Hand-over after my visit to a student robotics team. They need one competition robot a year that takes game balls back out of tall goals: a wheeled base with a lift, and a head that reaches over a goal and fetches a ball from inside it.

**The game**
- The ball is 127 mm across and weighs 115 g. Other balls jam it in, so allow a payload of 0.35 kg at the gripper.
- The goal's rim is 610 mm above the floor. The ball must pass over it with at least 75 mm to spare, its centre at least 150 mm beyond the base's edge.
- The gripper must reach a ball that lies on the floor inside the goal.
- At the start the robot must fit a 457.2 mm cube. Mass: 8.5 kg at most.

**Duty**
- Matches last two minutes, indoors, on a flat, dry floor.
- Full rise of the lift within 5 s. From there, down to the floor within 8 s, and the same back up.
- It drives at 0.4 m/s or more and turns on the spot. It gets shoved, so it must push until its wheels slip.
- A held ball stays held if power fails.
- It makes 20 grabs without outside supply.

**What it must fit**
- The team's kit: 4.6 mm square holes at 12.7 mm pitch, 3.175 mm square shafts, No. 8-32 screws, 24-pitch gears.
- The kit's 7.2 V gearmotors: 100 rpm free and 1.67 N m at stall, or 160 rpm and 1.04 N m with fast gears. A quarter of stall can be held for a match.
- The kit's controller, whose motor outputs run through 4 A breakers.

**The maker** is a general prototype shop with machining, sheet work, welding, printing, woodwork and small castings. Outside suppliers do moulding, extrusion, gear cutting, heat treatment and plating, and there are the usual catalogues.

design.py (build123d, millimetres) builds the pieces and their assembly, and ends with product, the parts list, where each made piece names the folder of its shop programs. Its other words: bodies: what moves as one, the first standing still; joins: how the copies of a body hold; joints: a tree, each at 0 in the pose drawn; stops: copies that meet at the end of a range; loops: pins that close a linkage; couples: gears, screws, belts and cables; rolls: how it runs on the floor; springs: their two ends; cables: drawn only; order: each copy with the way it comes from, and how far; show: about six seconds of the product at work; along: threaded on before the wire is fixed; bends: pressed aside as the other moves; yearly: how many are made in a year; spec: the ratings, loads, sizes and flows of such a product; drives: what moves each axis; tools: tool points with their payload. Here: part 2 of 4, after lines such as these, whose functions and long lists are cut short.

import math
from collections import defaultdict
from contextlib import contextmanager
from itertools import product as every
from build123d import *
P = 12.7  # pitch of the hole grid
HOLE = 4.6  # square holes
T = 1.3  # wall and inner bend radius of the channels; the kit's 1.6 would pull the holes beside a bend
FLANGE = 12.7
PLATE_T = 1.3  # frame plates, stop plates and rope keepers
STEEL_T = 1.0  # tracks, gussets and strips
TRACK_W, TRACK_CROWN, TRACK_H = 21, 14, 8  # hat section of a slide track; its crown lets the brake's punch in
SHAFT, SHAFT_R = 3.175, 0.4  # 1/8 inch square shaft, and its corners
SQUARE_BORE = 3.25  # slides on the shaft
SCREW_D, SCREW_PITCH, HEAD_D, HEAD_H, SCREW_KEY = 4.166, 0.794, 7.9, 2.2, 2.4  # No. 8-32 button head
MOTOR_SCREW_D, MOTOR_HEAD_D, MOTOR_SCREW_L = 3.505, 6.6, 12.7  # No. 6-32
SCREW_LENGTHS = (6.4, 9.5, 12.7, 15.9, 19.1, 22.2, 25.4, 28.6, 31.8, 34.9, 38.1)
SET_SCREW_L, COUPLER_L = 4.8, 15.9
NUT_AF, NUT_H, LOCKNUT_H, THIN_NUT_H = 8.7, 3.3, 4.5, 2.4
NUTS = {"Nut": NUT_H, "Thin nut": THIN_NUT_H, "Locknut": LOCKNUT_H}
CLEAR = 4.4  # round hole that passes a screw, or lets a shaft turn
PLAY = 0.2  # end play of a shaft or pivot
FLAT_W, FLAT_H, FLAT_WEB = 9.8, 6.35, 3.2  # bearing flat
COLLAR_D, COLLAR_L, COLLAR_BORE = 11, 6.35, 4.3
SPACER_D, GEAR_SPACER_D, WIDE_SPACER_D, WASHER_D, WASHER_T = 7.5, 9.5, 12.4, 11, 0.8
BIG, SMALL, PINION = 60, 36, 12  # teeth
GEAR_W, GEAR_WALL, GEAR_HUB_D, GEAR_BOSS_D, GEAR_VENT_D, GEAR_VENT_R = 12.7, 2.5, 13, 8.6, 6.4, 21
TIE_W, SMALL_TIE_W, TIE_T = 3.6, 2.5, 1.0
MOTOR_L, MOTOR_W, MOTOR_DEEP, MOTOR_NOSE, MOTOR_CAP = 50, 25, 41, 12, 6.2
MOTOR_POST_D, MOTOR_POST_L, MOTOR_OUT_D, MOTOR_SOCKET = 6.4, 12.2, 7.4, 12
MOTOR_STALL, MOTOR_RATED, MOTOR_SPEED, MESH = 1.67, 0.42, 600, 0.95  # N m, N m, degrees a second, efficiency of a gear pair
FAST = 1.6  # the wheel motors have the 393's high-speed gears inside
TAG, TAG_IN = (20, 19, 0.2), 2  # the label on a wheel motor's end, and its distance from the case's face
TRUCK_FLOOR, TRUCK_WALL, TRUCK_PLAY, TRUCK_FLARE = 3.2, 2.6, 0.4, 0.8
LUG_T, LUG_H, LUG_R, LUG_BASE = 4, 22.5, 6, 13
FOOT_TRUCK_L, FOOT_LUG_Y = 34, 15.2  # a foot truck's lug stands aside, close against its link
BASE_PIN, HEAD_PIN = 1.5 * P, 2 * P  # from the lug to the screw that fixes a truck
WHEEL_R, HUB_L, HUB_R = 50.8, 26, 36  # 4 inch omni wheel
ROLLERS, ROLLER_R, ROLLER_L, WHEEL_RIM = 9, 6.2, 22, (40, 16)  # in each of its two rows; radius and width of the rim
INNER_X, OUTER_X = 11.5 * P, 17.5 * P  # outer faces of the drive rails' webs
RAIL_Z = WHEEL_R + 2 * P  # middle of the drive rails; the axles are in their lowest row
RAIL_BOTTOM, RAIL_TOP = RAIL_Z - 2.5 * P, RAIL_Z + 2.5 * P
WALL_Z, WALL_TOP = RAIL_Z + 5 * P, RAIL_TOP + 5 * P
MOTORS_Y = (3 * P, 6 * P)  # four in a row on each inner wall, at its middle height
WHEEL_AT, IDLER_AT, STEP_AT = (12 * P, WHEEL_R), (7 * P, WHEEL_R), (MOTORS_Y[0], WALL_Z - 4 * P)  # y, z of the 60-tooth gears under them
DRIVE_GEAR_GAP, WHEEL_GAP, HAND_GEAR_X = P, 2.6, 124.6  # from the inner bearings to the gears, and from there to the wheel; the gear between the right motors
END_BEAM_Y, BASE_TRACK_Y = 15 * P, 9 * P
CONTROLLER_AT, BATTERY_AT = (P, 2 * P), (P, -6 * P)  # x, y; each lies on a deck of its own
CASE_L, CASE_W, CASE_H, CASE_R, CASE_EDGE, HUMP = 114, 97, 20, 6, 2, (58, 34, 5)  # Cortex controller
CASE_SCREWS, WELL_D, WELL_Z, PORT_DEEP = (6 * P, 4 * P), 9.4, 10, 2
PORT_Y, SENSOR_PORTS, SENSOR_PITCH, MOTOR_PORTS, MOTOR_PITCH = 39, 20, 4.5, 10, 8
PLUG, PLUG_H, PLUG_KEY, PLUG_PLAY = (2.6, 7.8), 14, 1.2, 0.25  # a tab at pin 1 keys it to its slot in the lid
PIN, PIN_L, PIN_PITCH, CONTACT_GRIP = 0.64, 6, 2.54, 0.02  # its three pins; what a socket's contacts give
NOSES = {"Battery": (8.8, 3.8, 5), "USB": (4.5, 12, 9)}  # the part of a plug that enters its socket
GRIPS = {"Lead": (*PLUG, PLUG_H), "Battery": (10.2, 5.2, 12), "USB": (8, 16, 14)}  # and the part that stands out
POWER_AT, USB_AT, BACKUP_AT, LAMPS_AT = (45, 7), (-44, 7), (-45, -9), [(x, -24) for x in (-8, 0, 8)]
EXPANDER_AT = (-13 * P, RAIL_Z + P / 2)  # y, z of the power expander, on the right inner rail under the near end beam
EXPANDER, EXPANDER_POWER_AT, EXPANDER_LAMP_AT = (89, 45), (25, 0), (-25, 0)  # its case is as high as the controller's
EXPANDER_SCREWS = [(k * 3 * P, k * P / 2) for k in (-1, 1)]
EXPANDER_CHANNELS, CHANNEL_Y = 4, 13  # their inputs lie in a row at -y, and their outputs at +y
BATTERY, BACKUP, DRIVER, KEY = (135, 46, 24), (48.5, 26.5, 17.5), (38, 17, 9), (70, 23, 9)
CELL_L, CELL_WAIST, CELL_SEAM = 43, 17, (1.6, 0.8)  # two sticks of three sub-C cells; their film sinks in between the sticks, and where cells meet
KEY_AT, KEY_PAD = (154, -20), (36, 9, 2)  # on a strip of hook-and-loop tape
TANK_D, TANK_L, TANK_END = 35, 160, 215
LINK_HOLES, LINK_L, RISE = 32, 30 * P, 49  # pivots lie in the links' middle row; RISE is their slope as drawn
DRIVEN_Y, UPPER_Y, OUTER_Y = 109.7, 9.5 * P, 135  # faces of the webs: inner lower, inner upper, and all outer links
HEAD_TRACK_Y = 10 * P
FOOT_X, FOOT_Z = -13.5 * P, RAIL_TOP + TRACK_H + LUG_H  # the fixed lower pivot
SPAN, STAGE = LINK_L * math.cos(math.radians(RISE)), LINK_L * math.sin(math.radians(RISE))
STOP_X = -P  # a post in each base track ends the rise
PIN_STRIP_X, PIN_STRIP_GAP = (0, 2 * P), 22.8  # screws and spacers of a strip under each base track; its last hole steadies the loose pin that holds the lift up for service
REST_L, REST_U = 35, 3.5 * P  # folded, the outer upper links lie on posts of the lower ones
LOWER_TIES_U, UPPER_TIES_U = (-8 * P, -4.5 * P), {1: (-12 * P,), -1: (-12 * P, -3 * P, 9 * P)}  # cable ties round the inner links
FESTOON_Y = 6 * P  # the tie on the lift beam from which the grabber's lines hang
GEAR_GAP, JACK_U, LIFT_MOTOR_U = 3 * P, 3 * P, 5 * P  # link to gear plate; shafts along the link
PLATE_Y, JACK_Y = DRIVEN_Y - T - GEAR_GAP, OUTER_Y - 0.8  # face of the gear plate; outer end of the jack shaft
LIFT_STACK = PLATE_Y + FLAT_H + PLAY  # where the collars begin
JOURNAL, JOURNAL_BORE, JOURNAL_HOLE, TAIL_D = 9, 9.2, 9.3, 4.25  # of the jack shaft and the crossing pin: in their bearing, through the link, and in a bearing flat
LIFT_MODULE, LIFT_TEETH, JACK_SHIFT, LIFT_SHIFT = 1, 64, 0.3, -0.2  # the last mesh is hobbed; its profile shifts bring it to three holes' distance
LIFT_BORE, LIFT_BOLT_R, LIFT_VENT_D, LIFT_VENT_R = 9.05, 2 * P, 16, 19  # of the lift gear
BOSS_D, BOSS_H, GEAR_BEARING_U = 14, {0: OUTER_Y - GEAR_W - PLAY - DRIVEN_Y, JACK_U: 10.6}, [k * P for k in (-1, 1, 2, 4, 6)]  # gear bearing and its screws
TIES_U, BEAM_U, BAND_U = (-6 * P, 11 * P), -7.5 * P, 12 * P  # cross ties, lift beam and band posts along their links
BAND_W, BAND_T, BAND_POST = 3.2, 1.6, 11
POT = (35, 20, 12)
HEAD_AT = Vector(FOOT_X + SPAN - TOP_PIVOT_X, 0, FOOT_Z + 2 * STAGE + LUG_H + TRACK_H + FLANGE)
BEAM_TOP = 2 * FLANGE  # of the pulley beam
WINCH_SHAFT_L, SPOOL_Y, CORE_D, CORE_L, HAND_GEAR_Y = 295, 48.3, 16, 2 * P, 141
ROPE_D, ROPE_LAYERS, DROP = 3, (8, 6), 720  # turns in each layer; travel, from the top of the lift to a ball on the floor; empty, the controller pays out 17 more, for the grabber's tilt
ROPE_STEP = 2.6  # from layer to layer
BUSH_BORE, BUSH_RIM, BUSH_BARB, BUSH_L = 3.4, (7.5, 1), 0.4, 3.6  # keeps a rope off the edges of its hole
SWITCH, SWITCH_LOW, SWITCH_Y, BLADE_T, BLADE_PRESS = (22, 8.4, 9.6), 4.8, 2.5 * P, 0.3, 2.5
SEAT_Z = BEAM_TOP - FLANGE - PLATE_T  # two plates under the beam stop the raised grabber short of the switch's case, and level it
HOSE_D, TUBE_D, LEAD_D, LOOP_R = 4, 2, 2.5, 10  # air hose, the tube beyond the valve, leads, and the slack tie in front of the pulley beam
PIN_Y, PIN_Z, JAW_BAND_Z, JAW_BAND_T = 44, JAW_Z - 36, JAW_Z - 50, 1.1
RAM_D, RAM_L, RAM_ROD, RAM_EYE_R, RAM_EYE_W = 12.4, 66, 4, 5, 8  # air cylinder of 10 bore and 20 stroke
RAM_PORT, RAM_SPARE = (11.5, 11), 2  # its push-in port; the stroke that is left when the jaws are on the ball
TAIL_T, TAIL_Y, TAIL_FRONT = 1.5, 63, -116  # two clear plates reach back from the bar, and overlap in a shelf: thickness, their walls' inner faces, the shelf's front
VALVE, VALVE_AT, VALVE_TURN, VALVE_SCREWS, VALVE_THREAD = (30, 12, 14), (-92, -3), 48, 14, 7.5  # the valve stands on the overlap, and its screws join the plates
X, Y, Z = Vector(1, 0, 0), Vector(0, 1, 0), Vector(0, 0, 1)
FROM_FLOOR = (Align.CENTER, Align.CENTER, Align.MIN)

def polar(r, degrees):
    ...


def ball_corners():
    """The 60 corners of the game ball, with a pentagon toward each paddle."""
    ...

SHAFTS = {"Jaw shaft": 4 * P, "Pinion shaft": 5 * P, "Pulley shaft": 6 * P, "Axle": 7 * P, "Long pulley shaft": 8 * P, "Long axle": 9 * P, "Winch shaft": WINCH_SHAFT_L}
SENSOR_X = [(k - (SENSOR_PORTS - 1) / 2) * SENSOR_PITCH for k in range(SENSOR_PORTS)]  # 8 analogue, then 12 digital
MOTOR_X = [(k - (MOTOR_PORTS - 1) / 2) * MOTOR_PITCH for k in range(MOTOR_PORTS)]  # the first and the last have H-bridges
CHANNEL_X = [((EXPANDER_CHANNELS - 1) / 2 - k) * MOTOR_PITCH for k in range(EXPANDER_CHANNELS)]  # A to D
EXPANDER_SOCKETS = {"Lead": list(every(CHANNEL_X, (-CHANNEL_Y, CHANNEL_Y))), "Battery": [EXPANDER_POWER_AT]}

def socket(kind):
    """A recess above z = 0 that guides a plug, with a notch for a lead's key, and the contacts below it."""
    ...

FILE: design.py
def make_power_expander():
    """The kit's unit that feeds four motor channels through a breaker of its own; its sockets are drawn on top, and its status port is left off"""
    with BuildPart() as part:
        with BuildSketch():
            RectangleRounded(*EXPANDER, CASE_R)
        extrude(amount=CASE_H)
        fillet(part.edges().group_by(Axis.Z)[-1], CASE_EDGE / 2)
        with Locations((*EXPANDER_LAMP_AT, CASE_H)):
            Cylinder(1.5, 1)
        with Locations(*[(x, y, CASE_H) for x, y in EXPANDER_SCREWS]):
            CounterBoreHole(CLEAR / 2, WELL_D / 2, CASE_H - WELL_Z)
        for kind, places in EXPANDER_SOCKETS.items():
            with Locations(*[Location((x, y, CASE_H - PORT_DEEP), 180 * (y == CHANNEL_Y)) for x, y in places]):
                add(socket(kind), mode=Mode.SUBTRACT)
    return part.part


def make_screw(length, d=SCREW_D, head=HEAD_D):
    with BuildPart() as part:
        with BuildSketch(Plane.XZ):
            with BuildLine():
                Polyline((head / 4, HEAD_H), (0, HEAD_H), (0, -length), (d / 2 - 0.4, -length), (d / 2, 0.4 - length), (d / 2, 0), (head / 2, 0), (head / 2, 0.4))
                RadiusArc((head / 2, 0.4), (head / 4, HEAD_H), -head / 2)
            make_face()
        revolve(axis=Axis.Z)
        with BuildSketch(Plane.XY.offset(HEAD_H)):
            RegularPolygon(SCREW_KEY / 2, 6, major_radius=False)
        extrude(amount=-1.7, mode=Mode.SUBTRACT)
    return part.part


def make_set_screw(length=SET_SCREW_L):
    with BuildPart() as part:
        Cylinder(SCREW_D / 2, length, align=(Align.CENTER, Align.CENTER, Align.MAX))
        chamfer(part.edges().filter_by(GeomType.CIRCLE), 0.5)
        with BuildSketch():
            RegularPolygon(1, 6, major_radius=False)
        extrude(amount=-2, mode=Mode.SUBTRACT)
    return part.part


def make_nut(height=NUT_H):
    """A locknut has a nylon collar on top. A plain one has a captive toothed washer, which is drawn in one with it"""
    r, hexagon = NUT_AF / 2, min(height, NUT_H)
    with BuildPart() as part:
        with BuildSketch(Plane.XZ):
            top = [(r - 0.3, hexagon), (r - 0.6, height)] if height > hexagon else [(r - 0.3, hexagon)]
            Polygon((SCREW_D / 2, 0), (r - 0.5, 0), (r + 0.8, 0.7), (r + 0.8, hexagon - 0.6), *top, (SCREW_D / 2, height), align=None)
        revolve(axis=Axis.Z)
        with BuildSketch():
            RegularPolygon(r, 6, major_radius=False)
        extrude(amount=height, mode=Mode.INTERSECT)
    return part.part


def make_spacer(d, bore, length):
    with BuildPart() as part:
        Cylinder(d / 2, length, align=FROM_FLOOR)
        Cylinder(bore / 2, length, align=FROM_FLOOR, mode=Mode.SUBTRACT)
    return part.part


MOTOR_BACK, MOTOR_END = -MOTOR_POST_L - MOTOR_DEEP, MOTOR_L - MOTOR_NOSE


def make_motor_case():
    with BuildPart() as part:
        with BuildSketch(Plane.XY.offset(-MOTOR_POST_L)):
            with Locations((MOTOR_END - MOTOR_L / 2, 0)):
                RectangleRounded(MOTOR_L, MOTOR_W, 2.5)
        extrude(amount=MOTOR_CAP - MOTOR_DEEP)
        chamfer(part.edges().group_by(Axis.Z)[-1], 1)
        with BuildSketch(Plane.XY.offset(-MOTOR_POST_L - 8.5)):  # seam of the gear cover
            with Locations((MOTOR_END - MOTOR_L / 2, 0)):
                Rectangle(MOTOR_L + 2, MOTOR_W + 2)
                RectangleRounded(MOTOR_L - 0.8, MOTOR_W - 0.8, 2.1, mode=Mode.SUBTRACT)
        extrude(amount=0.5, mode=Mode.SUBTRACT)
        with Locations(Plane((MOTOR_END, 0, -MOTOR_POST_L - 17), z_dir=X)):  # boss over the can motor's end
            Cone(6.5, 3, 6, align=FROM_FLOOR)
        with Locations((P, 0, -MOTOR_POST_L), (2 * P, 0, -MOTOR_POST_L)):
            Cylinder(MOTOR_POST_D / 2, MOTOR_POST_L, align=FROM_FLOOR)
        with Locations((P, 0, 0), (2 * P, 0, 0)):
            Cylinder(MOTOR_SCREW_D / 2, 16, mode=Mode.SUBTRACT)
        Cylinder(MOTOR_OUT_D / 2 + 0.05, 40.2, mode=Mode.SUBTRACT)
    return part.part


def make_motor_cap():
    with BuildPart() as part:
        with BuildSketch(Plane.XY.offset(MOTOR_BACK)):
            with Locations((MOTOR_END - MOTOR_L / 2, 0)):
                RectangleRounded(MOTOR_L, MOTOR_W, 2.5)
        extrude(amount=MOTOR_CAP)
        chamfer(part.edges().group_by(Axis.Z)[0], 1)
        with Locations((MOTOR_END - MOTOR_L / 2, 0, MOTOR_BACK)), GridLocations(MOTOR_L - 5, MOTOR_W - 5, 2, 2):  # seats of the case screws
            Cylinder(3, 4, mode=Mode.SUBTRACT)
    return part.part


def make_motor_output():
    with BuildPart() as part:
        with Locations((0, 0, -20)):
            Cylinder(MOTOR_OUT_D / 2, 19.5, align=FROM_FLOOR)
        Box(SQUARE_BORE, SQUARE_BORE, 2 * MOTOR_SOCKET, mode=Mode.SUBTRACT)
    return part.part


def make_motor_tag():
    with BuildPart() as part:
        Box(*TAG, align=FROM_FLOOR)
    return part.part


def make_wheel_hub():
    with BuildPart() as part:
        Cylinder(HUB_R, 4)
        Cylinder(6, HUB_L)
        with PolarLocations(21, 5):
            Cylinder(9, 4, mode=Mode.SUBTRACT)
        Box(SQUARE_BORE, SQUARE_BORE, HUB_L, mode=Mode.SUBTRACT)
    return part.part


def make_wheel_rollers():
    """The rim with its two staggered rows of barrel rollers, which together make a round tread."""
    centre, half = WHEEL_R - ROLLER_R, ROLLER_L / 2
    end = math.sqrt(WHEEL_R**2 - half**2) - centre
    with BuildPart() as roller:
        with BuildSketch():
            with BuildLine():
                Polyline((end, half), (0, half), (0, -half), (end, -half))
                ThreePointArc((end, -half), (ROLLER_R, 0), (end, half))
            make_face()
        revolve(axis=Axis.Y)
    with BuildPart() as part:
        Cylinder(*WHEEL_RIM)
        for row in (0, 1):
            with Locations((0, 0, (2 * row - 1) * ROLLER_R)), PolarLocations(centre, ROLLERS, row * 180 / ROLLERS):
                add(roller.part)
        Cylinder(HUB_R, HUB_L, mode=Mode.SUBTRACT)
    return part.part


def make_block(size, radius):
    """A boxed unit that lies along x on z = 0: backup cell, driver, valve or key."""
    with BuildPart() as part:
        with BuildSketch(Plane.YZ):
            with Locations((0, size[2] / 2)):
                RectangleRounded(*size[1:], radius)
        extrude(amount=size[0] / 2, both=True)
        fillet(part.faces().filter_by(Axis.X).edges(), 0.8)
    return part.part


BLOCKS = {"Battery": (BATTERY, BATTERY[2] / 2), "Backup battery": (BACKUP, 3), "Motor driver": (DRIVER, 3), "Radio key": (KEY, 3), "Reservoir": ((TANK_L, TANK_D, TANK_D), TANK_D / 2)}
KEY_PLUG = (12, 4.5)  # USB-A


def make_battery():
    """Six cells in shrink film, between two end caps."""
    (length, wide, high), cells = BATTERY, 3 * CELL_L
    with BuildPart() as stick:
        with Locations(Plane.YZ):
            Cylinder(high / 2, cells)
            with Locations((0, 0, -CELL_L / 2), (0, 0, CELL_L / 2)):
                Torus(high / 2 + CELL_SEAM[0] - CELL_SEAM[1], CELL_SEAM[0], mode=Mode.SUBTRACT)
    with BuildPart() as part:
        with Locations((0, 0, high / 2)):
            Box(cells, wide - high, CELL_WAIST)
            with GridLocations(P, wide - high, 1, 2):
                add(stick.part)
        for end in (-1, 1):
            with BuildSketch(Plane.YZ.offset(end * cells / 2)):
                with Locations((0, high / 2)):
                    SlotOverall(wide, high)
            extrude(amount=end * (length - cells) / 2)
        ends = part.faces().sort_by(Axis.X)
        fillet([*ends[0].edges(), *ends[-1].edges()], 1.5)
    return part.part


def make_radio_key():
    with BuildPart() as part:
        add(make_block(*BLOCKS["Radio key"]))
        with Locations((KEY[0] / 2, 0, KEY[2] / 2)):
            Box(2 * 12, *KEY_PLUG)
    return part.part


def make_valve():
    """Two tapped holes underneath; its ports and its lead are on the side at -y."""
    with BuildPart() as part:
        add(make_block(VALVE, 1.5))
        with BuildSketch(Plane.YZ):  # seam between the coil and the valve's body
            with Locations((0, VALVE[2] / 2)):
                Rectangle(VALVE[1] + 1, VALVE[2] + 1)
                RectangleRounded(VALVE[1] - 1, VALVE[2] - 1, 1, mode=Mode.SUBTRACT)
        extrude(amount=0.4, both=True, mode=Mode.SUBTRACT)
        with GridLocations(VALVE_SCREWS, P, 2, 1):
            Cylinder(SCREW_D / 2, VALVE_THREAD, align=FROM_FLOOR, mode=Mode.SUBTRACT)
    return part.part


def make_key_pad():
    with BuildPart() as part:
        Box(*KEY_PAD, align=FROM_FLOOR)
    return part.part


def make_key_socket():
    """Moulded end of the USB lead."""
    with BuildPart() as part:
        with BuildSketch(Plane.YZ):
            RectangleRounded(16, 8, 2.5)
        extrude(amount=20)
        with Locations(Plane.YZ.offset(20)):
            Cone(3.8, 2.5, 10, align=FROM_FLOOR)
        Box(2 * 6, *[side - CONTACT_GRIP for side in KEY_PLUG], mode=Mode.SUBTRACT)
    return part.part


def make_reservoir():
    """Along x, with its axis at z = TANK_D / 2; the M5 outlet is on top of the +x end, the filling valve at the other."""
    with BuildPart() as part:
        with Locations(Plane.YZ.shift_origin((0, 0, TANK_D / 2))):
            Cylinder(TANK_D / 2, TANK_L)
            chamfer(part.edges().filter_by(GeomType.CIRCLE), 2)
            Cylinder(TANK_D / 2 - 0.8, TANK_L - 40, mode=Mode.SUBTRACT)
            with Locations((0, 0, -TANK_L / 2)):
                Cylinder(3.8, 30)
        with Locations((TANK_L / 2 - 9, 0, TANK_D - 2)):
            Cylinder(4.5, 2.5, align=FROM_FLOOR)
            Cylinder(2.5, 7, mode=Mode.SUBTRACT)
    return part.part


def make_air_fitting():
    """Push-in elbow, M5 to 4 mm tube; the tube leaves along +x."""
    with BuildPart() as part:
        with BuildSketch():
            RegularPolygon(4, 6, major_radius=False)
        extrude(amount=3)
        Cylinder(2.5, 7)
        Cylinder(3.8, 12, align=FROM_FLOOR)
        with Locations(Plane((0, 0, 8.5), z_dir=X)):
            Cylinder(4.2, 11, align=FROM_FLOOR)
    return part.part


def strap(outline, width=TIE_W, lock=1):
    """A cable tie round this outline, which lies in the plane yz; its lock is on top, or with lock=-1 underneath."""
    box = outline.bounding_box()
    with BuildPart() as part:
        with BuildSketch(Plane.YZ):
            offset(outline, amount=TIE_T)
            add(outline, mode=Mode.SUBTRACT)
        extrude(amount=width / 2, both=True)
        with Locations((0, 0, (box.max if lock > 0 else box.min).Y + lock * (width / 2 + 0.1))):
            Box(width + 1.5, width + 2, width)
    return part.part


def make_tie(size, radius, legs, sheet=T, **kind):
    """Cable tie round a boxed unit, or a pair of lines, and through two holes of the sheet that it lies on."""
    _, wide, high = size
    with BuildSketch() as held:
        with Locations((0, high / 2)):
            RectangleRounded(wide, high, min(radius, high / 2 - 0.01))
        Rectangle(legs - HOLE + 0.2, sheet, align=(Align.CENTER, Align.MAX))
        make_hull()
    return strap(held.face(), **kind)


TIES = {"Battery": 4 * P, "Backup battery": 2 * P, "Motor driver": 2 * P, "Reservoir": 2 * P}  # between the holes


def make_line_tie(lock):
    return make_tie((TIE_W, 2 * LEAD_D, LEAD_D), LEAD_D / 2, P, width=SMALL_TIE_W, lock=lock)


def make_shelf_tie():
    return make_tie((TIE_W, HOSE_D + LEAD_D, HOSE_D), HOSE_D / 2, P, TAIL_T, width=SMALL_TIE_W)


def make_link_tie():
    """Round a link, in the link's coordinates; it shuts the leads into the channel."""
    with BuildSketch() as held:
        Rectangle(2 * P, FLANGE, align=(Align.CENTER, Align.MIN))
    return strap(held.face())


def make_flange_tie(lines=LEAD_D):
    """Through a flange's hole at the origin and over its edge at +z; the flange lies toward -y, and the lines toward +y."""
    with BuildSketch() as held:
        with Locations((-T, HOLE / 2)):
            Rectangle(T + lines + 0.1, (P - HOLE) / 2, align=Align.MIN)
    return strap(held.face(), SMALL_TIE_W)


def make_loop_tie():
    """Through two holes of a flange that lies on z = 0, with a slack bow below it."""
    with BuildSketch() as held:
        Rectangle(2 * P - HOLE + 0.2, T, align=(Align.CENTER, Align.MIN))
        Ellipse(P - HOLE / 2 + 0.1, LOOP_R - TIE_T)
        with Locations((0, T)):
            Rectangle(2 * P, P, align=(Align.CENTER, Align.MIN), mode=Mode.SUBTRACT)
    return strap(held.face(), SMALL_TIE_W)


def nose(kind, less=0):
    """What a plug puts into its socket, below z = 0."""
    with BuildPart() as part:
        if kind == "Lead":
            with GridLocations(P, PIN_PITCH, 1, 3):
                Box(PIN - less, PIN - less, PIN_L, align=(Align.CENTER, Align.CENTER, Align.MAX))
        else:
            length, width, deep = NOSES[kind]
            Box(length - less, width - less, deep, align=(Align.CENTER, Align.CENTER, Align.MAX))
        if kind == "Battery":  # two bevelled corners are its key
            chamfer(part.edges().filter_by(Axis.Z).group_by(Axis.X)[-1], 1)
    return part.part


def make_plug(kind):
    with BuildPart() as part:
        Box(*GRIPS[kind], align=FROM_FLOOR)
        chamfer(part.edges().group_by(Axis.Z)[0], 0.3)
        if kind == "Lead":
            with Locations((0, PLUG[1] / 2)):
                Box(PLUG_KEY, 2 * PLUG_KEY, PLUG_H, align=FROM_FLOOR)
        add(nose(kind))
    return part.part


def make_pot_case():
    with BuildPart() as part:
        with BuildSketch():
            Circle(POT[1] / 2)
            SlotOverall(POT[0], 10)
        extrude(amount=POT[2])
        Cylinder(4.55, POT[2], align=FROM_FLOOR, mode=Mode.SUBTRACT)
        with GridLocations(2 * P, P, 2, 1):
            Cylinder(CLEAR / 2, POT[2], align=FROM_FLOOR, mode=Mode.SUBTRACT)
    return part.part


def make_pot_rotor():
    with BuildPart() as part:
        with Locations((0, 0, POT[2] / 2)):
            Cylinder(4.5, POT[2] - 0.6)
            Box(SQUARE_BORE, SQUARE_BORE, POT[2], mode=Mode.SUBTRACT)
    return part.part


def make_limit_switch():
    """Screwed on along z; its underside is at -y."""
    with BuildPart() as part:
        with Locations((0, SWITCH[1] / 2 - SWITCH_LOW, 0)):
            Box(*SWITCH, align=FROM_FLOOR)
        with GridLocations(P, P, 2, 1):
            Cylinder(CLEAR / 2, SWITCH[2], align=FROM_FLOOR, mode=Mode.SUBTRACT)
    return part.part


def make_switch_blade():
    """In the switch's coordinates, as it stands free; it is bent down so far that the rising grabber trips the switch before it meets the stop plates."""
    root, tip = -SWITCH[0] / 2, Vector(14, SEAT_Z - BEAM_TOP + P / 2 - BLADE_PRESS)
    with BuildPart() as part:
        with BuildSketch(Plane.XY.offset(SWITCH[2] / 4)):
            Polygon((root, -SWITCH_LOW), (root, -SWITCH_LOW - BLADE_T), (root + 3, -SWITCH_LOW - BLADE_T), tip, tip + (0, BLADE_T), (root + 3, -SWITCH_LOW), align=None)
        extrude(amount=SWITCH[2] / 2)
    return part.part


def make_ram_body():
    """Air cylinder along x; its rear eye is at the origin."""
    with BuildPart() as part:
        Cylinder(RAM_EYE_R, RAM_EYE_W)
        Box(8, 2 * RAM_EYE_R - 2, RAM_EYE_W, align=(Align.MIN, Align.CENTER, Align.CENTER))
        with Locations(Plane.YZ.offset(7)):
            Cylinder(RAM_D / 2 - 0.5, RAM_L, align=FROM_FLOOR)
            with Locations((0, 0, 0), (0, 0, RAM_L - 9)):
                Cylinder(RAM_D / 2, 9, align=FROM_FLOOR)
            with Locations((0, 0, 10)):
                Cylinder(RAM_ROD / 2 + 0.05, RAM_L, align=FROM_FLOOR, mode=Mode.SUBTRACT)
        with Locations((RAM_PORT[0], 0, 0)):
            Cylinder(3.5, RAM_PORT[1], align=FROM_FLOOR)
        Cylinder(CLEAR / 2, RAM_EYE_W, mode=Mode.SUBTRACT)
    return part.part


def make_ram_rod():
    """In the cylinder's coordinates. The jaws meet the ball before it is fully in."""
    with BuildPart() as part:
        with Locations(Plane.YZ.offset(start := 17 + RAM_SPARE)):
            Cylinder(RAM_ROD / 2, 2 * PIN_Y - start, align=FROM_FLOOR)
        with Locations((2 * PIN_Y, 0, 0)):
            Cylinder(RAM_EYE_R, RAM_EYE_W)
            Cylinder(CLEAR / 2, RAM_EYE_W, mode=Mode.SUBTRACT)
    return part.part


def band(span, thick):
    """A rubber band, stretched over two posts; it keeps its slack section"""
    with BuildPart() as part:
        with BuildSketch():
            SlotCenterToCenter(span, SPACER_D + 2 * thick)
            SlotCenterToCenter(span, SPACER_D, mode=Mode.SUBTRACT)
        extrude(amount=BAND_W / 2, both=True)
    return part.part


def make_rubber_band():
    return band(2 * BAND_U * math.cos(math.radians(RISE)), BAND_T)


def make_jaw_band():
    return band(2 * PIN_Y, JAW_BAND_T)


def make_rope_bush():
    """Its rim lies on z = 0, and its two fingers catch under the sheet."""
    bore, neck, (rim, high) = BUSH_BORE / 2, HOLE / 2, BUSH_RIM
    with BuildPart() as part:
        with BuildSketch(Plane.XZ):
            Polygon((bore, 0), (bore, -BUSH_L), (neck - 0.2, -BUSH_L), (neck + BUSH_BARB, -T), (neck, -T), (neck, 0), (rim / 2, 0), (rim / 2, high), (bore + 0.6, high), align=None)
        revolve(axis=Axis.Z)
        Box(rim, 3 * BUSH_BARB, BUSH_L, align=(Align.CENTER, Align.CENTER, Align.MAX), mode=Mode.SUBTRACT)
    return part.part


def make_rope_knot():
    """A stopper knot of two turns under z = 0, with the rope's end through it."""
    with BuildPart() as part:
        with Locations((0, 0, T)):
            Cylinder(ROPE_D / 2, 3.5 * ROPE_D, align=(Align.CENTER, Align.CENTER, Align.MAX))
        with Locations(*[(0, 0, -ROPE_D / 2 - k * ROPE_STEP) for k in (0, 1)]):
            Torus(ROPE_STEP, ROPE_D / 2)
    return part.part


WIND_R = (CORE_D + ROPE_D) / 2 + ROPE_STEP  # to the middle of the outer layer
WIND_Z = [(k - (ROPE_LAYERS[0] - 1) / 2) * ROPE_D for k in range(ROPE_LAYERS[0])]


def make_wound_rope():
    """The turns of a rope that lie on its core; the outer layer starts at -z."""
    with BuildPart() as part:
        with BuildSketch(Plane.XZ):
            with Locations(*[(WIND_R - ROPE_STEP, z) for z in WIND_Z], *[(WIND_R, z + ROPE_D / 2) for z in WIND_Z[: ROPE_LAYERS[1]]]):
                Circle(ROPE_D / 2 + 0.1)
            with Locations((CORE_D / 2, 0)):
                Rectangle(ROPE_D / 2, WIND_Z[-1] - WIND_Z[0], align=(Align.MIN, Align.CENTER))
                Rectangle(CORE_D, CORE_L, align=(Align.MAX, Align.CENTER), mode=Mode.SUBTRACT)
            with Locations((WIND_R - ROPE_STEP, WIND_Z[0])):
                Rectangle(ROPE_STEP / 2, ROPE_LAYERS[1] * ROPE_D, align=Align.MIN)
        revolve(axis=Axis.Z)
    return part.part


def make_ball():
    """The game's ball: twelve pentagons and twenty hexagons."""
    with BuildPart() as part:
        ConvexPolyhedron(ball_corners())
    return part.part


# ================================================================ where the copies go, and in which order
PLACES = defaultdict(list)  # piece: the places of its copies
BODIES = defaultdict(list, base=[])
JOINS, JOINTS, COUPLES, LOOPS, STOPS, DRIVES, SPRINGS = [], [], [], [], [], [], []
ORDER = [[]]  # the steps of the robot, then those of the groups that are being built aside
SCREWS, SPACERS = {}, {}  # the sizes that are used
SIDES = {1: "far", -1: "near"}


def spot(at, z=Z, x=None):
    return Location(Plane(at, x_dir=x, z_dir=z))


def copy(piece, place, body):
    PLACES[piece].append(place)
    BODIES[body].append(name := f"{piece}-{len(PLACES[piece])}")
    return name


def step(names, *way):
    """These copies go on next. The way runs from their place outward, in straight moves."""
    entry = {"put": list(names)}
    if len(way) == 1 and isinstance(way[0], str):
        entry["in_place"] = way[0]
    elif len(way) == 1:
        entry |= {"from": way[0].normalized(), "travel": way[0].length}
    elif way:
        entry["path"] = list(way)
    ORDER[-1].append(entry)


def put(piece, place, body, *way):
    step([name := copy(piece, place, body)], *way)
    return name


@contextmanager
def group(name, *way):
    ORDER.append([])
    yield
    steps = ORDER.pop()
    ORDER[-1].append({"group": name, "steps": steps})
    step(["@" + name], *way)


def screws(seats, out, grip, body, kind="Screw"):
    """The shortest stock screws that pass the grip; their heads bear on the seats and face out."""
    length = next(l for l in SCREW_LENGTHS if l >= grip)
    SCREWS[name := f"{kind} {length}"] = length
    step([copy(name, spot(at, out), body) for at in seats], out * (length + 3))


def nuts(seats, out, along, body, kind="Nut", lift=8, then=()):
    step([copy(kind, spot(at, out, along), body) for at in seats], out * lift, *then)


def bolts(seats, out, grip, along, body, kind="Screw", then=()):
    """Screws with their nuts; a nut's corners point along the channel that it lies in."""
    screws(seats, out, grip + NUT_H + 0.1, body, kind)
    nuts([at - out * grip for at in seats], -out, along, body, then=then)


SPACER_KINDS = {"Spacer": (SPACER_D, CLEAR), "Gear spacer": (GEAR_SPACER_D, CLEAR), "Wide spacer": (WIDE_SPACER_D, CLEAR), "Washer": (WASHER_D, CLEAR), "White spacer": (SPACER_D, CLEAR), "Foot": (WIDE_SPACER_D, CLEAR), "Journal spacer": (BOSS_D, JOURNAL_BORE)}


def spacer(at, axis, length, body, *way, kind="Spacer"):
    SPACERS[name := f"{kind} {round(length, 2):g}"] = *SPACER_KINDS[kind], round(length, 2)
    return put(name, spot(at, axis), body, *way)


def collar(at, axis, flat, body, *way, piece="Collar", across=SHAFT):
    """A collar from at along the axis; its set screw bears on the shaft, which is so much across."""
    with group(f"{piece.lower()} {len(PLACES[piece]) + 1}", *way):
        put(piece, spot(at, axis, flat), body)
        put("Set screw", spot(at + axis * COLLAR_L / 2 + flat * (across / 2 + SET_SCREW_L), flat), body, flat * 8)


def gear_wheel(piece, at, axis, flat, body, *way):
    """A kit gear with its insert pressed in, centred on at."""
    with group(f"{piece.lower()} {len(PLACES[piece]) + 1}", *way):
        name = put(piece, spot(at, axis, flat), body)
        JOINS.append([put("Gear insert", spot(at, axis, flat), body, axis * 15), name, "press"])
    return name


def bearing(middle, out, along, shaft_hole, body, wall=T, kind="Screw", heads=1, fixings=2):
    """A bearing flat on a face that looks out, screwed through the holes that the shaft leaves free; heads=-1 puts the nuts on the flat."""
    name = put("Bearing flat", spot(middle, out, along), body, out * 15)
    seat = middle + out * (FLAT_H if heads > 0 else -wall)
    bolts([seat + along * k * P for k in (-1, 0, 1) if k != shaft_hole][-fixings:], out * heads, FLAT_H + wall, along, body, kind)
    return name


def motor(at, out, along, flat, body, rotor):
    """A gearmotor behind a web, with the bearing flat that its screws pass in front; at is on the web's front face."""
    face = at - out * T
    unit = [copy("Motor case", spot(face, out, along), body), copy("Motor cap", spot(face, out, along), body), copy("Motor output", spot(face, out, flat), rotor)]
    step(unit, out * -25)
    put("Bearing flat", spot(at + along * P, out, along), body, out * 15)
    step([copy("Motor screw", spot(at + along * k * P + out * FLAT_H, out), body) for k in (1, 2)], out * 16)
    return [unit[0], unit[2]]


def meshing(at, flat, teeth, other, other_teeth, axis):
    """Which way the flat of a gear at other points, so that its teeth fall between those of the gear at at."""
    line = other - at
    line -= axis * line.dot(axis)
    angle = math.degrees(math.atan2(flat.cross(line).dot(axis), flat.dot(line)))
    turn = 180 - (180 - (teeth * angle - 90) + 90) / other_teeth
    return line.normalized().rotate(Axis((0, 0, 0), axis), turn)


def hinge(name, on, moves, at, axis, span=None):
    JOINTS.append({"name": name, "type": "hinge", "on": on, "moves": moves, "at": at, "axis": axis} | ({"range": list(span)} if span else {}))


def tie(piece, place, body, on):
    JOINS.append([put(piece, place, body, "tied"), on, "tie"])


def tied(piece, at, along, ties):
    """A boxed unit on a deck, strapped down at these distances from its middle."""
    name = put(piece, spot(at, Z, along), "base", Z * 40)
    for u in ties:
        tie(f"{piece} tie", spot(at + along * u, Z, along), "base", name)
    return name


# ---------------------------------------------------------------- base
HANDS = {-1: "left", 1: "right"}

TRAIN = {  # the eleven shafts of one side: y and z, teeth, and the shaft that each meshes with
    "far wheel": (*WHEEL_AT, BIG, None),
    "far idler": (*IDLER_AT, BIG, "far wheel"),
    "far step": (*STEP_AT, BIG, "far idler"),
    "far inner motor": (MOTORS_Y[0], WALL_Z, SMALL, "far step"),
    "far outer motor": (MOTORS_Y[1], WALL_Z, SMALL, "far inner motor"),
    "middle": (0, WALL_Z, SMALL, "far inner motor"),
    "near inner motor": (-MOTORS_Y[0], WALL_Z, SMALL, "middle"),
    "near outer motor": (-MOTORS_Y[1], WALL_Z, SMALL, "near inner motor"),
    "near step": (-STEP_AT[0], STEP_AT[1], BIG, "near inner motor"),
    "near idler": (-IDLER_AT[0], IDLER_AT[1], BIG, "near step"),
    "near wheel": (-WHEEL_AT[0], WHEEL_AT[1], BIG, "near idler"),
}
DRIVE_STACK, STACK_END = INNER_X + T + FLAT_H + PLAY, OUTER_X - T - FLAT_H - PLAY  # between the bearings
GEARS_X = DRIVE_STACK + DRIVE_GEAR_GAP
WHEELS, DRIVE_MOTORS = [], {}
EXPANDER_ON = Plane((INNER_X, *EXPANDER_AT), Y, -X)


def train(sx):
    """A point on each shaft, and where its flat points."""
    shafts = {}
    for name, (y, z, teeth, mate) in TRAIN.items():
        at = Vector(0, y, z)
        shafts[name] = at, meshing(*shafts[mate], TRAIN[mate][2], at, teeth, X * sx) if mate else -Z
    return shafts


def drive_wall(sx, x, inward, *way):
    """A drive rail with its gear wall and bearings; the flanges point inward, at the wheels. A flat's nubs locate it, and one screw holds it."""
    with group(f"wall {len(PLACES['Gear wall']) + 1}", *way):
        put("Drive rail", spot((x, 0, RAIL_Z), inward, Y), "base")
        put("Gear wall", spot((x, 0, WALL_Z), inward, Y), "base", Z * 20)
        bolts([Vector(x, y, RAIL_TOP + T) + inward * P / 2 for y in (-7 * P, 0, 7 * P)], Z, 2 * T, Y, "base")
        for name, (at, flat) in train(sx).items():
            face, away = at + X * x + inward * T, Y * math.copysign(1, at.Y)
            if "motor" in name and abs(x) == INNER_X:
                DRIVE_MOTORS[sx, name] = case, _ = motor(face, inward, -Z, flat, "base", f"{HANDS[sx]} {name}")
                top = face - inward * (T + MOTOR_POST_L + TAG_IN + TAG[0] / 2) + Z * MOTOR_NOSE
                JOINS.append([put("Motor tag", spot(top, Z, X), "base", Z * 10), case, "glue"])
            elif "idler" in name:
                bearing(face + away * P, inward, -away, 1, "base", heads=-1, fixings=1)
            else:
                bearing(face, inward, -away, 0, "base", heads=-1, fixings=1)
        if x == INNER_X:
            put("Power expander", EXPANDER_ON.location, "base", -inward * 30)
            bolts([EXPANDER_ON.from_local_coords((*at, WELL_Z)) for at in EXPANDER_SCREWS], -inward, WELL_Z + T, Y, "base")


def lay_drive(sx):
    """Four motors in a row, geared together and to both wheels of their side."""
    out, hand, gears = X * sx, HANDS[sx], {}
    for name, (at, flat) in sorted(train(sx).items(), key=lambda shaft: "wheel" in shaft[0]):
        body, teeth, end = f"{hand} {name}", TRAIN[name][2], GEARS_X + GEAR_W
        axle = "Axle" if "motor" in name else "Long axle" if body == "right middle" else "Short axle"
        start = {"Axle": INNER_X - MOTOR_SOCKET, "Short axle": INNER_X, "Long axle": OUTER_X - SHAFTS["Long axle"]}[axle]
        put(axle, spot(at + out * start, out, flat), body, out * 45)
        bare = name == "middle" or "inner" in name  # these run free between two collars; on the others spacers fill the bay
        spacer(at + out * DRIVE_STACK, out, DRIVE_GEAR_GAP - COLLAR_L * (not bare), body, out * 80, kind="Gear spacer")
        if not bare:
            collar(at + out * GEARS_X, -out, flat, body, out * 75)
        gears[name] = gear_wheel("Large gear" if teeth == BIG else "Small gear", at + out * (GEARS_X + GEAR_W / 2), out, flat, body, out * 70)
        if "wheel" in name:
            spacer(at + out * end, out, WHEEL_GAP, body, out * 60, kind="Gear spacer")
            place, end = spot(at + out * (end + WHEEL_GAP + HUB_L / 2), X, flat), end + WHEEL_GAP + HUB_L
            # the rollers spin on their pins, but are drawn in one with their rim
            step([copy("Wheel hub", place, body), tyre := copy("Wheel rollers", place, body)], out * 60)
            WHEELS.append([body, tyre])
        if bare:
            collar(at + out * end, out, flat, body, out * 60)
            collar(at + out * STACK_END, -out, flat, body, out * 30)
        else:
            spacer(at + out * end, out, STACK_END - end, body, out * 60)
        if axle == "Long axle":  # a gear between the motors turns the train by hand
            spacer(at + out * (HAND_GEAR_X + GEAR_W / 2), out, INNER_X - PLAY - HAND_GEAR_X - GEAR_W / 2, body, out * -45)
            gear_wheel("Small gear", at + out * HAND_GEAR_X, out, flat, body, out * -40)
            collar(at + out * (HAND_GEAR_X - GEAR_W / 2), -out, flat, body, out * -20)
        hinge(body, "base", body, at + out * GEARS_X, X)
    for name, (_, _, teeth, mate) in TRAIN.items():
        if mate:
            COUPLES.append({"follows": f"{hand} {name}", "drive": f"{hand} {mate}", "ratio": -TRAIN[mate][2] / teeth, "between": [gears[name], gears[mate]]})
    for name in (name for name in TRAIN if "motor" in name):  # each entry is one motor's share: the first one's at the wheel three meshes on, the others' at their own shafts
        joint, gain, loss = ("far wheel", BIG / SMALL / FAST, MESH**3) if name == "far inner motor" else (name, 1 / FAST, 1)
        rated, peak = (round(torque * gain * loss, 2) for torque in (MOTOR_RATED, MOTOR_STALL))
        DRIVES.append({"joint": f"{hand} {joint}", "by": DRIVE_MOTORS[sx, name], "rated": rated, "peak": peak, "speed": round(MOTOR_SPEED / gain)})


DECKS_Y, DECK_SCREWS_Y = (CONTROLLER_AT[1], BATTERY_AT[1]), (-6 * P, -4 * P, P, 3 * P)
FLANGES_X = (-17 * P, -12 * P, 12 * P, 17 * P)  # the rows of holes in the drive rails' flanges
BASE_TRUCKS, BASE_STOPS = {}, {}


def lay_base():
    for sx in (-1, 1):
        drive_wall(sx, sx * INNER_X, X * sx, Z * 30)
        bolts([Vector(sx * 12 * P, y, RAIL_BOTTOM - T) for y in DECK_SCREWS_Y], -Z, 2 * T, Y, "base")
    for sx in (-1, 1):
        lay_drive(sx)
        drive_wall(sx, sx * OUTER_X, X * -sx, X * sx * 30)
    for sx, sy in every(HANDS, SIDES):
        put("Frame plate", spot((sx * 14.5 * P, sy * 6.5 * P, WALL_TOP), Z, X), "base", Z * 20)
    bolts([Vector(x, sy * y * P, WALL_TOP + PLATE_T) for x in FLANGES_X for sy in SIDES for y in (6, 7)], Z, PLATE_T + T, Y, "base")
    for sy in SIDES:
        put("End beam", spot((0, sy * END_BEAM_Y, RAIL_TOP), Z, X * -sy), "base", Z * 30)
        bolts([Vector(x, sy * (END_BEAM_Y + (2 if abs(x) > 200 else -2) * P), RAIL_TOP + T) for x in FLANGES_X], Z, 2 * T, Y, "base")
        y, trough = sy * BASE_TRACK_Y, RAIL_TOP + STEEL_T
        put("Track", spot((0, y, RAIL_TOP), Z, X), "base", Z * 30)
        bolts([Vector(x, y, trough) for x in (-17 * P, 12 * P, 17 * P)], Z, STEEL_T + T, Y, "base")
        spacer(Vector(FOOT_X + BASE_PIN, y, trough), Z, TRACK_H - STEEL_T, "base", Z * 15)
        BASE_TRUCKS[sy] = put("Foot truck", spot((FOOT_X + SPAN, y, RAIL_TOP + TRACK_H), Z, X * sy), f"{SIDES[sy]} lower truck", X * 180)
        BASE_STOPS[sy] = spacer(Vector(STOP_X, y, trough), Z, P, "base", Z * 15)
        bolts([Vector(STOP_X, y, trough + P)], Z, P + STEEL_T, Y, "base")
        for x in PIN_STRIP_X:
            spacer(Vector(x, y, RAIL_TOP), -Z, PIN_STRIP_GAP, "base", Z * -15)
        put("Guide strip", spot(Vector(1.5 * P, y, RAIL_TOP - PIN_STRIP_GAP), -Z, X), "base", Z * -15)
        bolts([Vector(x, y, trough) for x in PIN_STRIP_X], Z, PIN_STRIP_GAP + 2 * STEEL_T, Y, "base")


CASE_AT = Vector(*CONTROLLER_AT, RAIL_BOTTOM)
DRIVERS_AT = {  # a pair at each end of each deck, and the winch's
    **{(sx, f"{SIDES[sy]} {which} motor"): Vector(sx * x, DECKS_Y[sy < 0], RAIL_BOTTOM) for sx, sy in every(HANDS, SIDES) for which, x in (("inner", 8 * P), ("outer", 10 * P))},
    "winch": Vector(-6 * P, DECKS_Y[1], RAIL_BOTTOM),
}
BACKUP_ON = Vector(-5 * P, DECKS_Y[0], RAIL_BOTTOM)
TANK_ON, KEY_ON = Vector(TANK_END - TANK_L / 2, END_BEAM_Y, RAIL_TOP + T), Vector(*KEY_AT, WALL_TOP + KEY_PAD[2])
PORTS = {  # what is plugged where, in the controller's sizes
    **{name: ("Lead", (MOTOR_X[k], -PORT_Y)) for name, k in (("far lift", 0), ("left far", 1), ("left outer", 2), ("left inner", 3), ("winch", 5), ("right inner", 6), ("right outer", 7), ("right far", 8), ("near lift", 9))},
    **{name: ("Lead", (SENSOR_X[k], PORT_Y)) for name, k in (("potentiometer", 0), ("switch", 8), ("valve", 10))},
    "backup": ("Lead", BACKUP_AT), "battery": ("Battery", POWER_AT), "key": ("USB", USB_AT),
}
EXPANDED = ("right inner", "winch", "left inner")  # channels A to C: the near inner wheel motors, and the winch
EXPANDER_PORTS = {
    **{f"{name} {end}": ("Lead", (x, y)) for name, x in zip(EXPANDED, CHANNEL_X) for end, y in (("in", -CHANNEL_Y), ("out", CHANNEL_Y))},
    "expander": ("Battery", EXPANDER_POWER_AT),
}
PLUGS = {  # each plug's kind, and the floor of its socket
    name: (kind, Plane(case.from_local_coords((*at, CASE_H - PORT_DEEP)), -case.x_dir if at[1] == far_row else case.x_dir, case.z_dir))
    for case, ports, far_row in ((Plane(CASE_AT), PORTS, PORT_Y), (EXPANDER_ON, EXPANDER_PORTS, CHANNEL_Y)) for name, (kind, at) in ports.items()
}


def plug_in(case, ports, out):
    step(plugs := [copy(f"{kind} plug", seat.location, "base") for kind, seat in map(PLUGS.get, ports)], out * 25)
    JOINS.extend([plug, case, "press"] for plug in plugs)


def lay_controller():
    case = put("Controller", spot(CASE_AT, Z, X), "base", Z * 40)
    bolts([CASE_AT + Vector(i * CASE_SCREWS[0] / 2, j * CASE_SCREWS[1] / 2, WELL_Z) for i, j in every((-1, 1), repeat=2)], Z, WELL_Z + T, X, "base")
    plug_in(case, PORTS, Z)


def lay_decks():
    """What lies under the wheel motors is strapped down first."""
    step([copy("Deck", spot((0, y, RAIL_BOTTOM), -Z, X), "base") for y in DECKS_Y])
    tied("Backup battery", BACKUP_ON, Y, (0,))
    for at in DRIVERS_AT.values():
        tied("Motor driver", at, Y, (0,))


def lay_electrics():
    lay_controller()
    plug_in("Power expander-1", EXPANDER_PORTS, -X)
    tied("Battery", Vector(*BATTERY_AT, RAIL_BOTTOM), X, (-3 * P, 3 * P))
    tied("Reservoir", TANK_ON, X, [x * P - TANK_ON.X for x in (7, 11)])
    put("Air fitting", spot(TANK_ON + Vector(TANK_L / 2 - 9, 0, TANK_D + 0.5), Z, -Y), "base", Z * 15)
    pad = put("Key pad", spot((KEY_AT[0] - 1, KEY_AT[1] - 2, WALL_TOP), Z, Y), "base", Z * 20)
    key = put("Radio key", spot(KEY_ON, Z, Y), "base", Z * 20)
    JOINS.extend([[pad, "Gear wall-2", "glue"], [key, pad, "glue"]])  # each half of the tape is stuck on, and the key peels off between them
    JOINS.append([put("Key socket", spot(KEY_ON + Vector(0, KEY[0] / 2 + 6, KEY[2] / 2), Z, Y), "base", Y * 12), key, "press"])


# ---------------------------------------------------------------- lift
UP_RIGHT, UP_LEFT = Vector(polar(1, RISE)[0], 0, polar(1, RISE)[1]), Vector(-polar(1, RISE)[0], 0, polar(1, RISE)[1])
LOWER_X, UPPER_X = (Vector(FOOT_X + SPAN / 2, 0, FOOT_Z + k * STAGE) for k in (0.5, 1.5))  # the two crossings
END, ABOVE, OVER = LINK_L / 2, UP_RIGHT.cross(Y), Y.cross(UP_LEFT)  # ABOVE is square to the inner links, OVER to the outer ones
FOLDED = math.degrees(math.asin(2 * (REST_L + 2 * P) / LINK_L)) / 2
RAISED = math.degrees(math.acos((STOP_X + SPACER_D / 2 + FOOT_TRUCK_L / 2 - FOOT_X) / LINK_L))
SWING = (FOLDED - RISE, RAISED - RISE)  # the links' fall and rise
SLIDE = [polar(LINK_L, slope)[0] - SPAN for slope in (RAISED, FOLDED)]  # the trucks' travel
LIFT_RATIO = SMALL * LIFT_TEETH / PINION**2
LIFT_MOTORS, LIFT_GEARS, RESTS, TIED_LINKS = {}, {}, {}, []


def driven(u, y):
    """A point of the inner lower links: u along them from their middle."""
    return LOWER_X + UP_RIGHT * u + Y * y


def lower(u, y):
    return LOWER_X + UP_LEFT * u + Y * y


def inner(u, y):
    return UPPER_X + UP_RIGHT * u + Y * y


def upper(u, y):
    return UPPER_X + UP_LEFT * u + Y * y


FESTOON_AT = inner(BEAM_U - 2.5 * P, FESTOON_Y) + ABOVE * 1.5 * P  # a hole in the lift beam's lower flange


def pivot_screw(face, toward, reach, end, along, body, wall=T, nut="Nut"):
    """A screw that a nut locks to a link's web. It points toward the other member, which begins at reach and ends at end from the web's face."""
    screws([face - toward * wall], -toward, wall + end + PLAY + LOCKNUT_H, body, "Black screw")
    nuts([face], toward, along, body, nut, 40)
    if reach - NUTS[nut] > 0.8:
        spacer(face + toward * NUTS[nut], toward, reach - NUTS[nut] - PLAY, body, toward * 40)


def locknut(face, toward, end, along, body, *then):
    nuts([face + toward * (end + PLAY)], toward, along, body, "Locknut", 16 if then else 8, then)


def band_post(face, toward, along, body, wall=T):
    """A washer at its tip keeps the bands on."""
    spacer(face, toward, BAND_POST, body, toward * 15)
    spacer(face + toward * BAND_POST, toward, WASHER_T, body, toward * 8, kind="Washer")
    bolts([face + toward * (BAND_POST + WASHER_T)], toward, BAND_POST + WASHER_T + wall, along, body)


def tie_leads():
    for link, seats, inward, body in TIED_LINKS:
        for at in seats:
            tie("Link tie", spot(at, inward, UP_RIGHT), body, link)


def lay_driven_link(s):
    """An inner lower link with its gearbox: motor, 12:36 between the link and the gear plate, and the pinion for 12:64 outside."""
    out, side, body = Y * s, SIDES[s], "driven links"
    jack, rotor, crossing = f"{side} lift jack", f"{side} lift motor", f"{side} lower link"
    jack_flat = meshing(driven(0, 0), UP_LEFT, LIFT_TEETH, driven(JACK_U, 0), PINION, -out)
    motor_flat = meshing(driven(JACK_U, 0), jack_flat, SMALL, driven(LIFT_MOTOR_U, 0), PINION, -out)
    posts, gears_y, spacer_y, stack_end = (-3 * P, 9 * P), LIFT_STACK + COLLAR_L + GEAR_W / 2, LIFT_STACK + COLLAR_L + GEAR_W, DRIVEN_Y - T - PLAY
    put("Gear plate", spot(driven(3 * P, s * PLATE_Y), -out, UP_RIGHT), body)
    if s > 0:
        place = driven(0, PLATE_Y - T)
        step([copy("Potentiometer case", spot(place, -out, UP_RIGHT), body), copy("Potentiometer rotor", spot(place, -out, UP_LEFT), crossing)], out * -20)
    bearing(driven(0, s * PLATE_Y), out, UP_RIGHT, 0, body, wall=T + POT[2] * (s > 0))
    bearing(driven(JACK_U, s * PLATE_Y), out, UP_RIGHT, 0, body)
    LIFT_MOTORS[s] = motor(driven(LIFT_MOTOR_U, s * PLATE_Y), out, UP_RIGHT, motor_flat, body, rotor)
    step([copy("Standoff", spot(driven(u, s * PLATE_Y), out, UP_RIGHT), body) for u in posts], out * 10)
    screws([driven(u, s * (PLATE_Y - T)) for u in posts], -out, T + 7, body)
    put("Pinion shaft", spot(driven(LIFT_MOTOR_U, s * (PLATE_Y - T - MOTOR_SOCKET)), out, motor_flat), rotor, out * 30)
    collar(driven(LIFT_MOTOR_U, s * LIFT_STACK), out, motor_flat, rotor, out * 65)
    first = put("Pinion", spot(driven(LIFT_MOTOR_U, s * gears_y), -out, motor_flat), rotor, out * 45)
    spacer(driven(LIFT_MOTOR_U, s * spacer_y), out, stack_end - spacer_y, rotor, out * 45)
    with group(f"{side} inner lower link", out * 55):
        link = put("Driven link", spot(driven(0, s * DRIVEN_Y), -out, UP_RIGHT), body)
        put("Gear bearing", spot(driven(0, s * DRIVEN_Y), out, UP_RIGHT), body, out * 15)
        bolts([driven(u, s * (DRIVEN_Y + FLAT_H)) for u in GEAR_BEARING_U], out, FLAT_H + T, UP_RIGHT, body)
        bearing(driven(END - P, s * DRIVEN_Y), out, UP_RIGHT, 1, body)
        pivot_screw(driven(-END, s * DRIVEN_Y), out, BASE_TRACK_Y - LUG_T / 2 - DRIVEN_Y, BASE_TRACK_Y + LUG_T / 2 - DRIVEN_Y, UP_RIGHT, body, nut="Thin nut")
        third = put("Jack shaft", spot(driven(JACK_U, s * JACK_Y), -out, jack_flat), jack, out * 60)
        put("Crossing pin", spot(driven(0, s * OUTER_Y), -out, UP_LEFT), crossing, out * 70)
        for u, on in ((JACK_U, jack), (0, crossing)):
            spacer(driven(u, s * spacer_y), out, stack_end - spacer_y, on, out * -55, kind="Journal spacer")
        second = put("Small gear", spot(driven(JACK_U, s * gears_y), -out, jack_flat), jack, out * -32)
        collar(driven(JACK_U, s * LIFT_STACK), out, jack_flat, jack, out * -20, across=TAIL_D)
        collar(driven(0, s * spacer_y), -out, UP_LEFT, crossing, out * -45, piece="Large collar", across=JOURNAL)
    screws([driven(u, s * DRIVEN_Y) for u in posts], out, T + 7, body)
    LIFT_GEARS[s] = [first, second, third]
    TIED_LINKS.append((link, [driven(u, s * DRIVEN_Y) for u in LOWER_TIES_U], -out, body))


def lay_lift():
    flat_face, foot_lug = UPPER_Y + FLAT_H, OUTER_Y - BASE_TRACK_Y - FOOT_LUG_Y
    with group("driven frame", X * -90):
        step([copy("Cross tie", spot(driven(u, T - DRIVEN_Y), Y, UP_RIGHT), "driven links") for u in TIES_U])
        for s, side in SIDES.items():
            out = Y * s
            with group(f"{side} gearbox link", out * 30):
                lay_driven_link(s)
                put("Truck", spot((FOOT_X, s * BASE_TRACK_Y, RAIL_TOP + TRACK_H), Z, X), "base", out * 20)
                locknut(driven(-END, s * DRIVEN_Y), out, BASE_TRACK_Y + LUG_T / 2 - DRIVEN_Y, UP_RIGHT, "driven links")
            screws([driven(u, s * DRIVEN_Y) for u in TIES_U], out, T + 7, "driven links")
    for s in SIDES:
        bolts([Vector(FOOT_X + BASE_PIN, s * BASE_TRACK_Y, RAIL_TOP + TRACK_H + TRUCK_FLOOR)], Z, TRUCK_FLOOR + TRACK_H + T, Y, "base", then=(Y * s * 120,))
    for s, side in SIDES.items():
        out, body = Y * s, f"{side} lower link"
        foot, top = (lower(-END, s * OUTER_Y), -out), (lower(END, s * OUTER_Y), -out)
        with group(body, out * 24, Z * 100):
            put("Link", spot(lower(0, s * OUTER_Y), out, UP_LEFT), body)
            seats = [lower(u, s * (OUTER_Y + P / 2)) + OVER * P for u in (-REST_U, REST_U)]
            step(posts := [copy("Rest post", spot(at, OVER, UP_LEFT), body) for at in seats], OVER * 10)
            screws([at - OVER * T for at in seats], -OVER, T + 7, body)
            RESTS[s] = posts[:1]
            LIFT_GEARS[s].append(put("Lift gear", spot(lower(0, s * (OUTER_Y - GEAR_W / 2)), -out, UP_LEFT), body, out * -15))
            bolts([lower(u, s * (OUTER_Y - GEAR_W)) for u in (-LIFT_BOLT_R, LIFT_BOLT_R)], -out, GEAR_W + T, UP_LEFT, body)
            pivot_screw(*foot, foot_lug - LUG_T / 2, foot_lug + LUG_T / 2, UP_LEFT, body)
            pivot_screw(*top, OUTER_Y - flat_face, OUTER_Y - UPPER_Y + T, UP_LEFT, body)
        locknut(*foot, foot_lug + LUG_T / 2, X, body)
        screws([lower(0, s * (OUTER_Y + T))], out, T + 7, body)
    for s, side in SIDES.items():
        out, body, top = Y * s, "inner links", (inner(END, s * UPPER_Y), Y * s)
        with group(f"{side} inner upper link", out * -30):
            link = put("Link", spot(inner(0, s * UPPER_Y), -out, UP_RIGHT), body)
            TIED_LINKS.append((link, [inner(u, s * UPPER_Y) for u in UPPER_TIES_U[s]], -out, body))
            for u, hole in ((P - END, -1), (0, 0)):
                bearing(inner(u, s * UPPER_Y), out, UP_RIGHT, hole, body)
            band_post(inner(BAND_U, s * UPPER_Y), out, UP_RIGHT, body)
            pivot_screw(*top, HEAD_TRACK_Y - LUG_T / 2 - UPPER_Y, HEAD_TRACK_Y + LUG_T / 2 - UPPER_Y, UP_RIGHT, body)
            put("Truck", spot(inner(END, s * HEAD_TRACK_Y) + Z * LUG_H, -Z, -X), "head", out * 20)
            locknut(*top, HEAD_TRACK_Y + LUG_T / 2 - UPPER_Y, X, body)
        locknut(lower(END, s * OUTER_Y), -out, OUTER_Y - UPPER_Y + T, UP_RIGHT, f"{side} lower link", X * -60)
    beam = put("Lift beam", spot(inner(BEAM_U, 0) + ABOVE * P, ABOVE, Y), "inner links", ABOVE * 20)
    tie("Festoon tie", spot(FESTOON_AT, ABOVE, Y), "inner links", beam)
    for s in SIDES:
        bolts([inner(BEAM_U + k * P, s * (UPPER_Y - P / 2)) + ABOVE * (P + T) for k in (-2, 2)], ABOVE, 2 * T, UP_RIGHT, "inner links", then=(Y * -s * 15, ABOVE * -60))
    for s, side in SIDES.items():
        out, body = Y * s, f"{side} upper link"
        stations = {-END: (OUTER_Y - DRIVEN_Y - FLAT_H, OUTER_Y - DRIVEN_Y + T), 0: (OUTER_Y - flat_face, OUTER_Y - UPPER_Y + T), END: (OUTER_Y - HEAD_TRACK_Y - LUG_T / 2, OUTER_Y - HEAD_TRACK_Y + LUG_T / 2)}
        with group(body, out * 45):
            RESTS[s].append(put("Link", spot(upper(0, s * OUTER_Y), out, UP_LEFT), body))
            bearing(upper(P - END, s * OUTER_Y), -out, UP_LEFT, -1, body)  # steadies the elbow's screw, which reaches furthest
            for u, (reach, end) in stations.items():
                flat = FLAT_H * (u < 0)
                pivot_screw(upper(u, s * (OUTER_Y - flat)), -out, reach - flat, end - flat, UP_LEFT, body, T + flat)
            band_post(upper(BAND_U, s * OUTER_Y), -out, UP_LEFT, body)
            put("Truck", spot(upper(END, s * HEAD_TRACK_Y) + Z * LUG_H, -Z, X), f"{side} upper truck", out * -20)
        for u, (_, end) in stations.items():
            locknut(upper(u, s * OUTER_Y), -out, end, UP_RIGHT, body, X * 60 if u < 0 else Z * 60)
        for k in (-1, 1):
            y = s * ((UPPER_Y + OUTER_Y) / 2 + k * (BAND_W + PLAY) / 2)
            band = put("Rubber band", spot((inner(BAND_U, y) + upper(BAND_U, y)) / 2, Y, X), "inner links", "opened")
            SPRINGS.append({"copy": band, "from": ["inner links", inner(BAND_U, y)], "to": [body, upper(BAND_U, y)]})


def join_lift():
    """The scissor's pivots. Its one freedom is the angle at the lower crossing, which both motors drive.
    The controller reads it on the potentiometer, eases the motors off before either stop, and with the lift up ramps the wheels to a quarter of g.
    The head reaches out as it rises: at the top the grabber, with its tail, hangs clear of the base, and only there is the winch worked."""
    rising, falling = SWING, [-a for a in reversed(SWING)]
    opening, closing = [2 * a for a in rising], [2 * a for a in falling]
    hinge("foot", "base", "driven links", driven(-END, BASE_TRACK_Y), -Y, rising)
    for s, side in SIDES.items():
        link, high, name = f"{side} lower link", f"{side} upper link", "lift" if s > 0 else "near lift"
        hinge(name, "driven links", link, driven(0, s * DRIVEN_Y), Y, opening)
        hinge(f"{side} elbow", "driven links", high, driven(END, s * DRIVEN_Y), Y, opening)
        hinge(f"{side} lift jack", "driven links", f"{side} lift jack", driven(JACK_U, s * DRIVEN_Y), Y)
        hinge(f"{side} lift motor", "driven links", f"{side} lift motor", driven(LIFT_MOTOR_U, s * DRIVEN_Y), Y)
        first, second, third, last = LIFT_GEARS[s]
        COUPLES.append({"follows": f"{side} lift jack", "drive": name, "ratio": -LIFT_TEETH / PINION, "between": [third, last]})
        COUPLES.append({"follows": f"{side} lift motor", "drive": f"{side} lift jack", "ratio": -SMALL / PINION, "between": [first, second]})
        DRIVES.append({"joint": name, "by": LIFT_MOTORS[s], "rated": round(MOTOR_RATED * LIFT_RATIO * MESH**2, 1), "peak": round(MOTOR_STALL * LIFT_RATIO * MESH**2, 1), "speed": MOTOR_SPEED / LIFT_RATIO})
    hinge("inner elbow", "far lower link", "inner links", lower(END, UPPER_Y), Y, closing)
    hinge("top", "inner links", "head", inner(END, HEAD_TRACK_Y), Y, rising)
    LOOPS.append({"between": ["near lower link", "inner links"], "at": lower(END, -UPPER_Y), "axis": Y})
    for s, side in SIDES.items():
        low, high = f"{side} lower truck", f"{side} upper truck"
        JOINTS.append({"name": low, "type": "slide", "on": "base", "moves": low, "at": lower(-END, s * BASE_TRACK_Y), "axis": X, "range": list(SLIDE)})
        JOINTS.append({"name": high, "type": "slide", "on": "head", "moves": high, "at": upper(END, s * HEAD_TRACK_Y), "axis": -X, "range": list(SLIDE)})
        STOPS.extend({"joint": low, "at": d, "between": pair} for d, pair in zip(SLIDE, ([BASE_TRUCKS[s], BASE_STOPS[s]], RESTS[s])))
        LOOPS.append({"between": [f"{side} lower link", low], "at": lower(-END, s * (BASE_TRACK_Y + FOOT_LUG_Y)), "axis": Y})
        LOOPS.append({"between": [f"{side} upper link", "inner links"], "at": upper(0, s * UPPER_Y), "axis": Y})
        LOOPS.append({"between": [f"{side} upper link", high], "at": upper(END, s * HEAD_TRACK_Y), "axis": Y})


# ---------------------------------------------------------------- head
def head(x, y, z):
    return HEAD_AT + Vector(x, y, z)


SPOOLS, PULLEYS = {}, {}
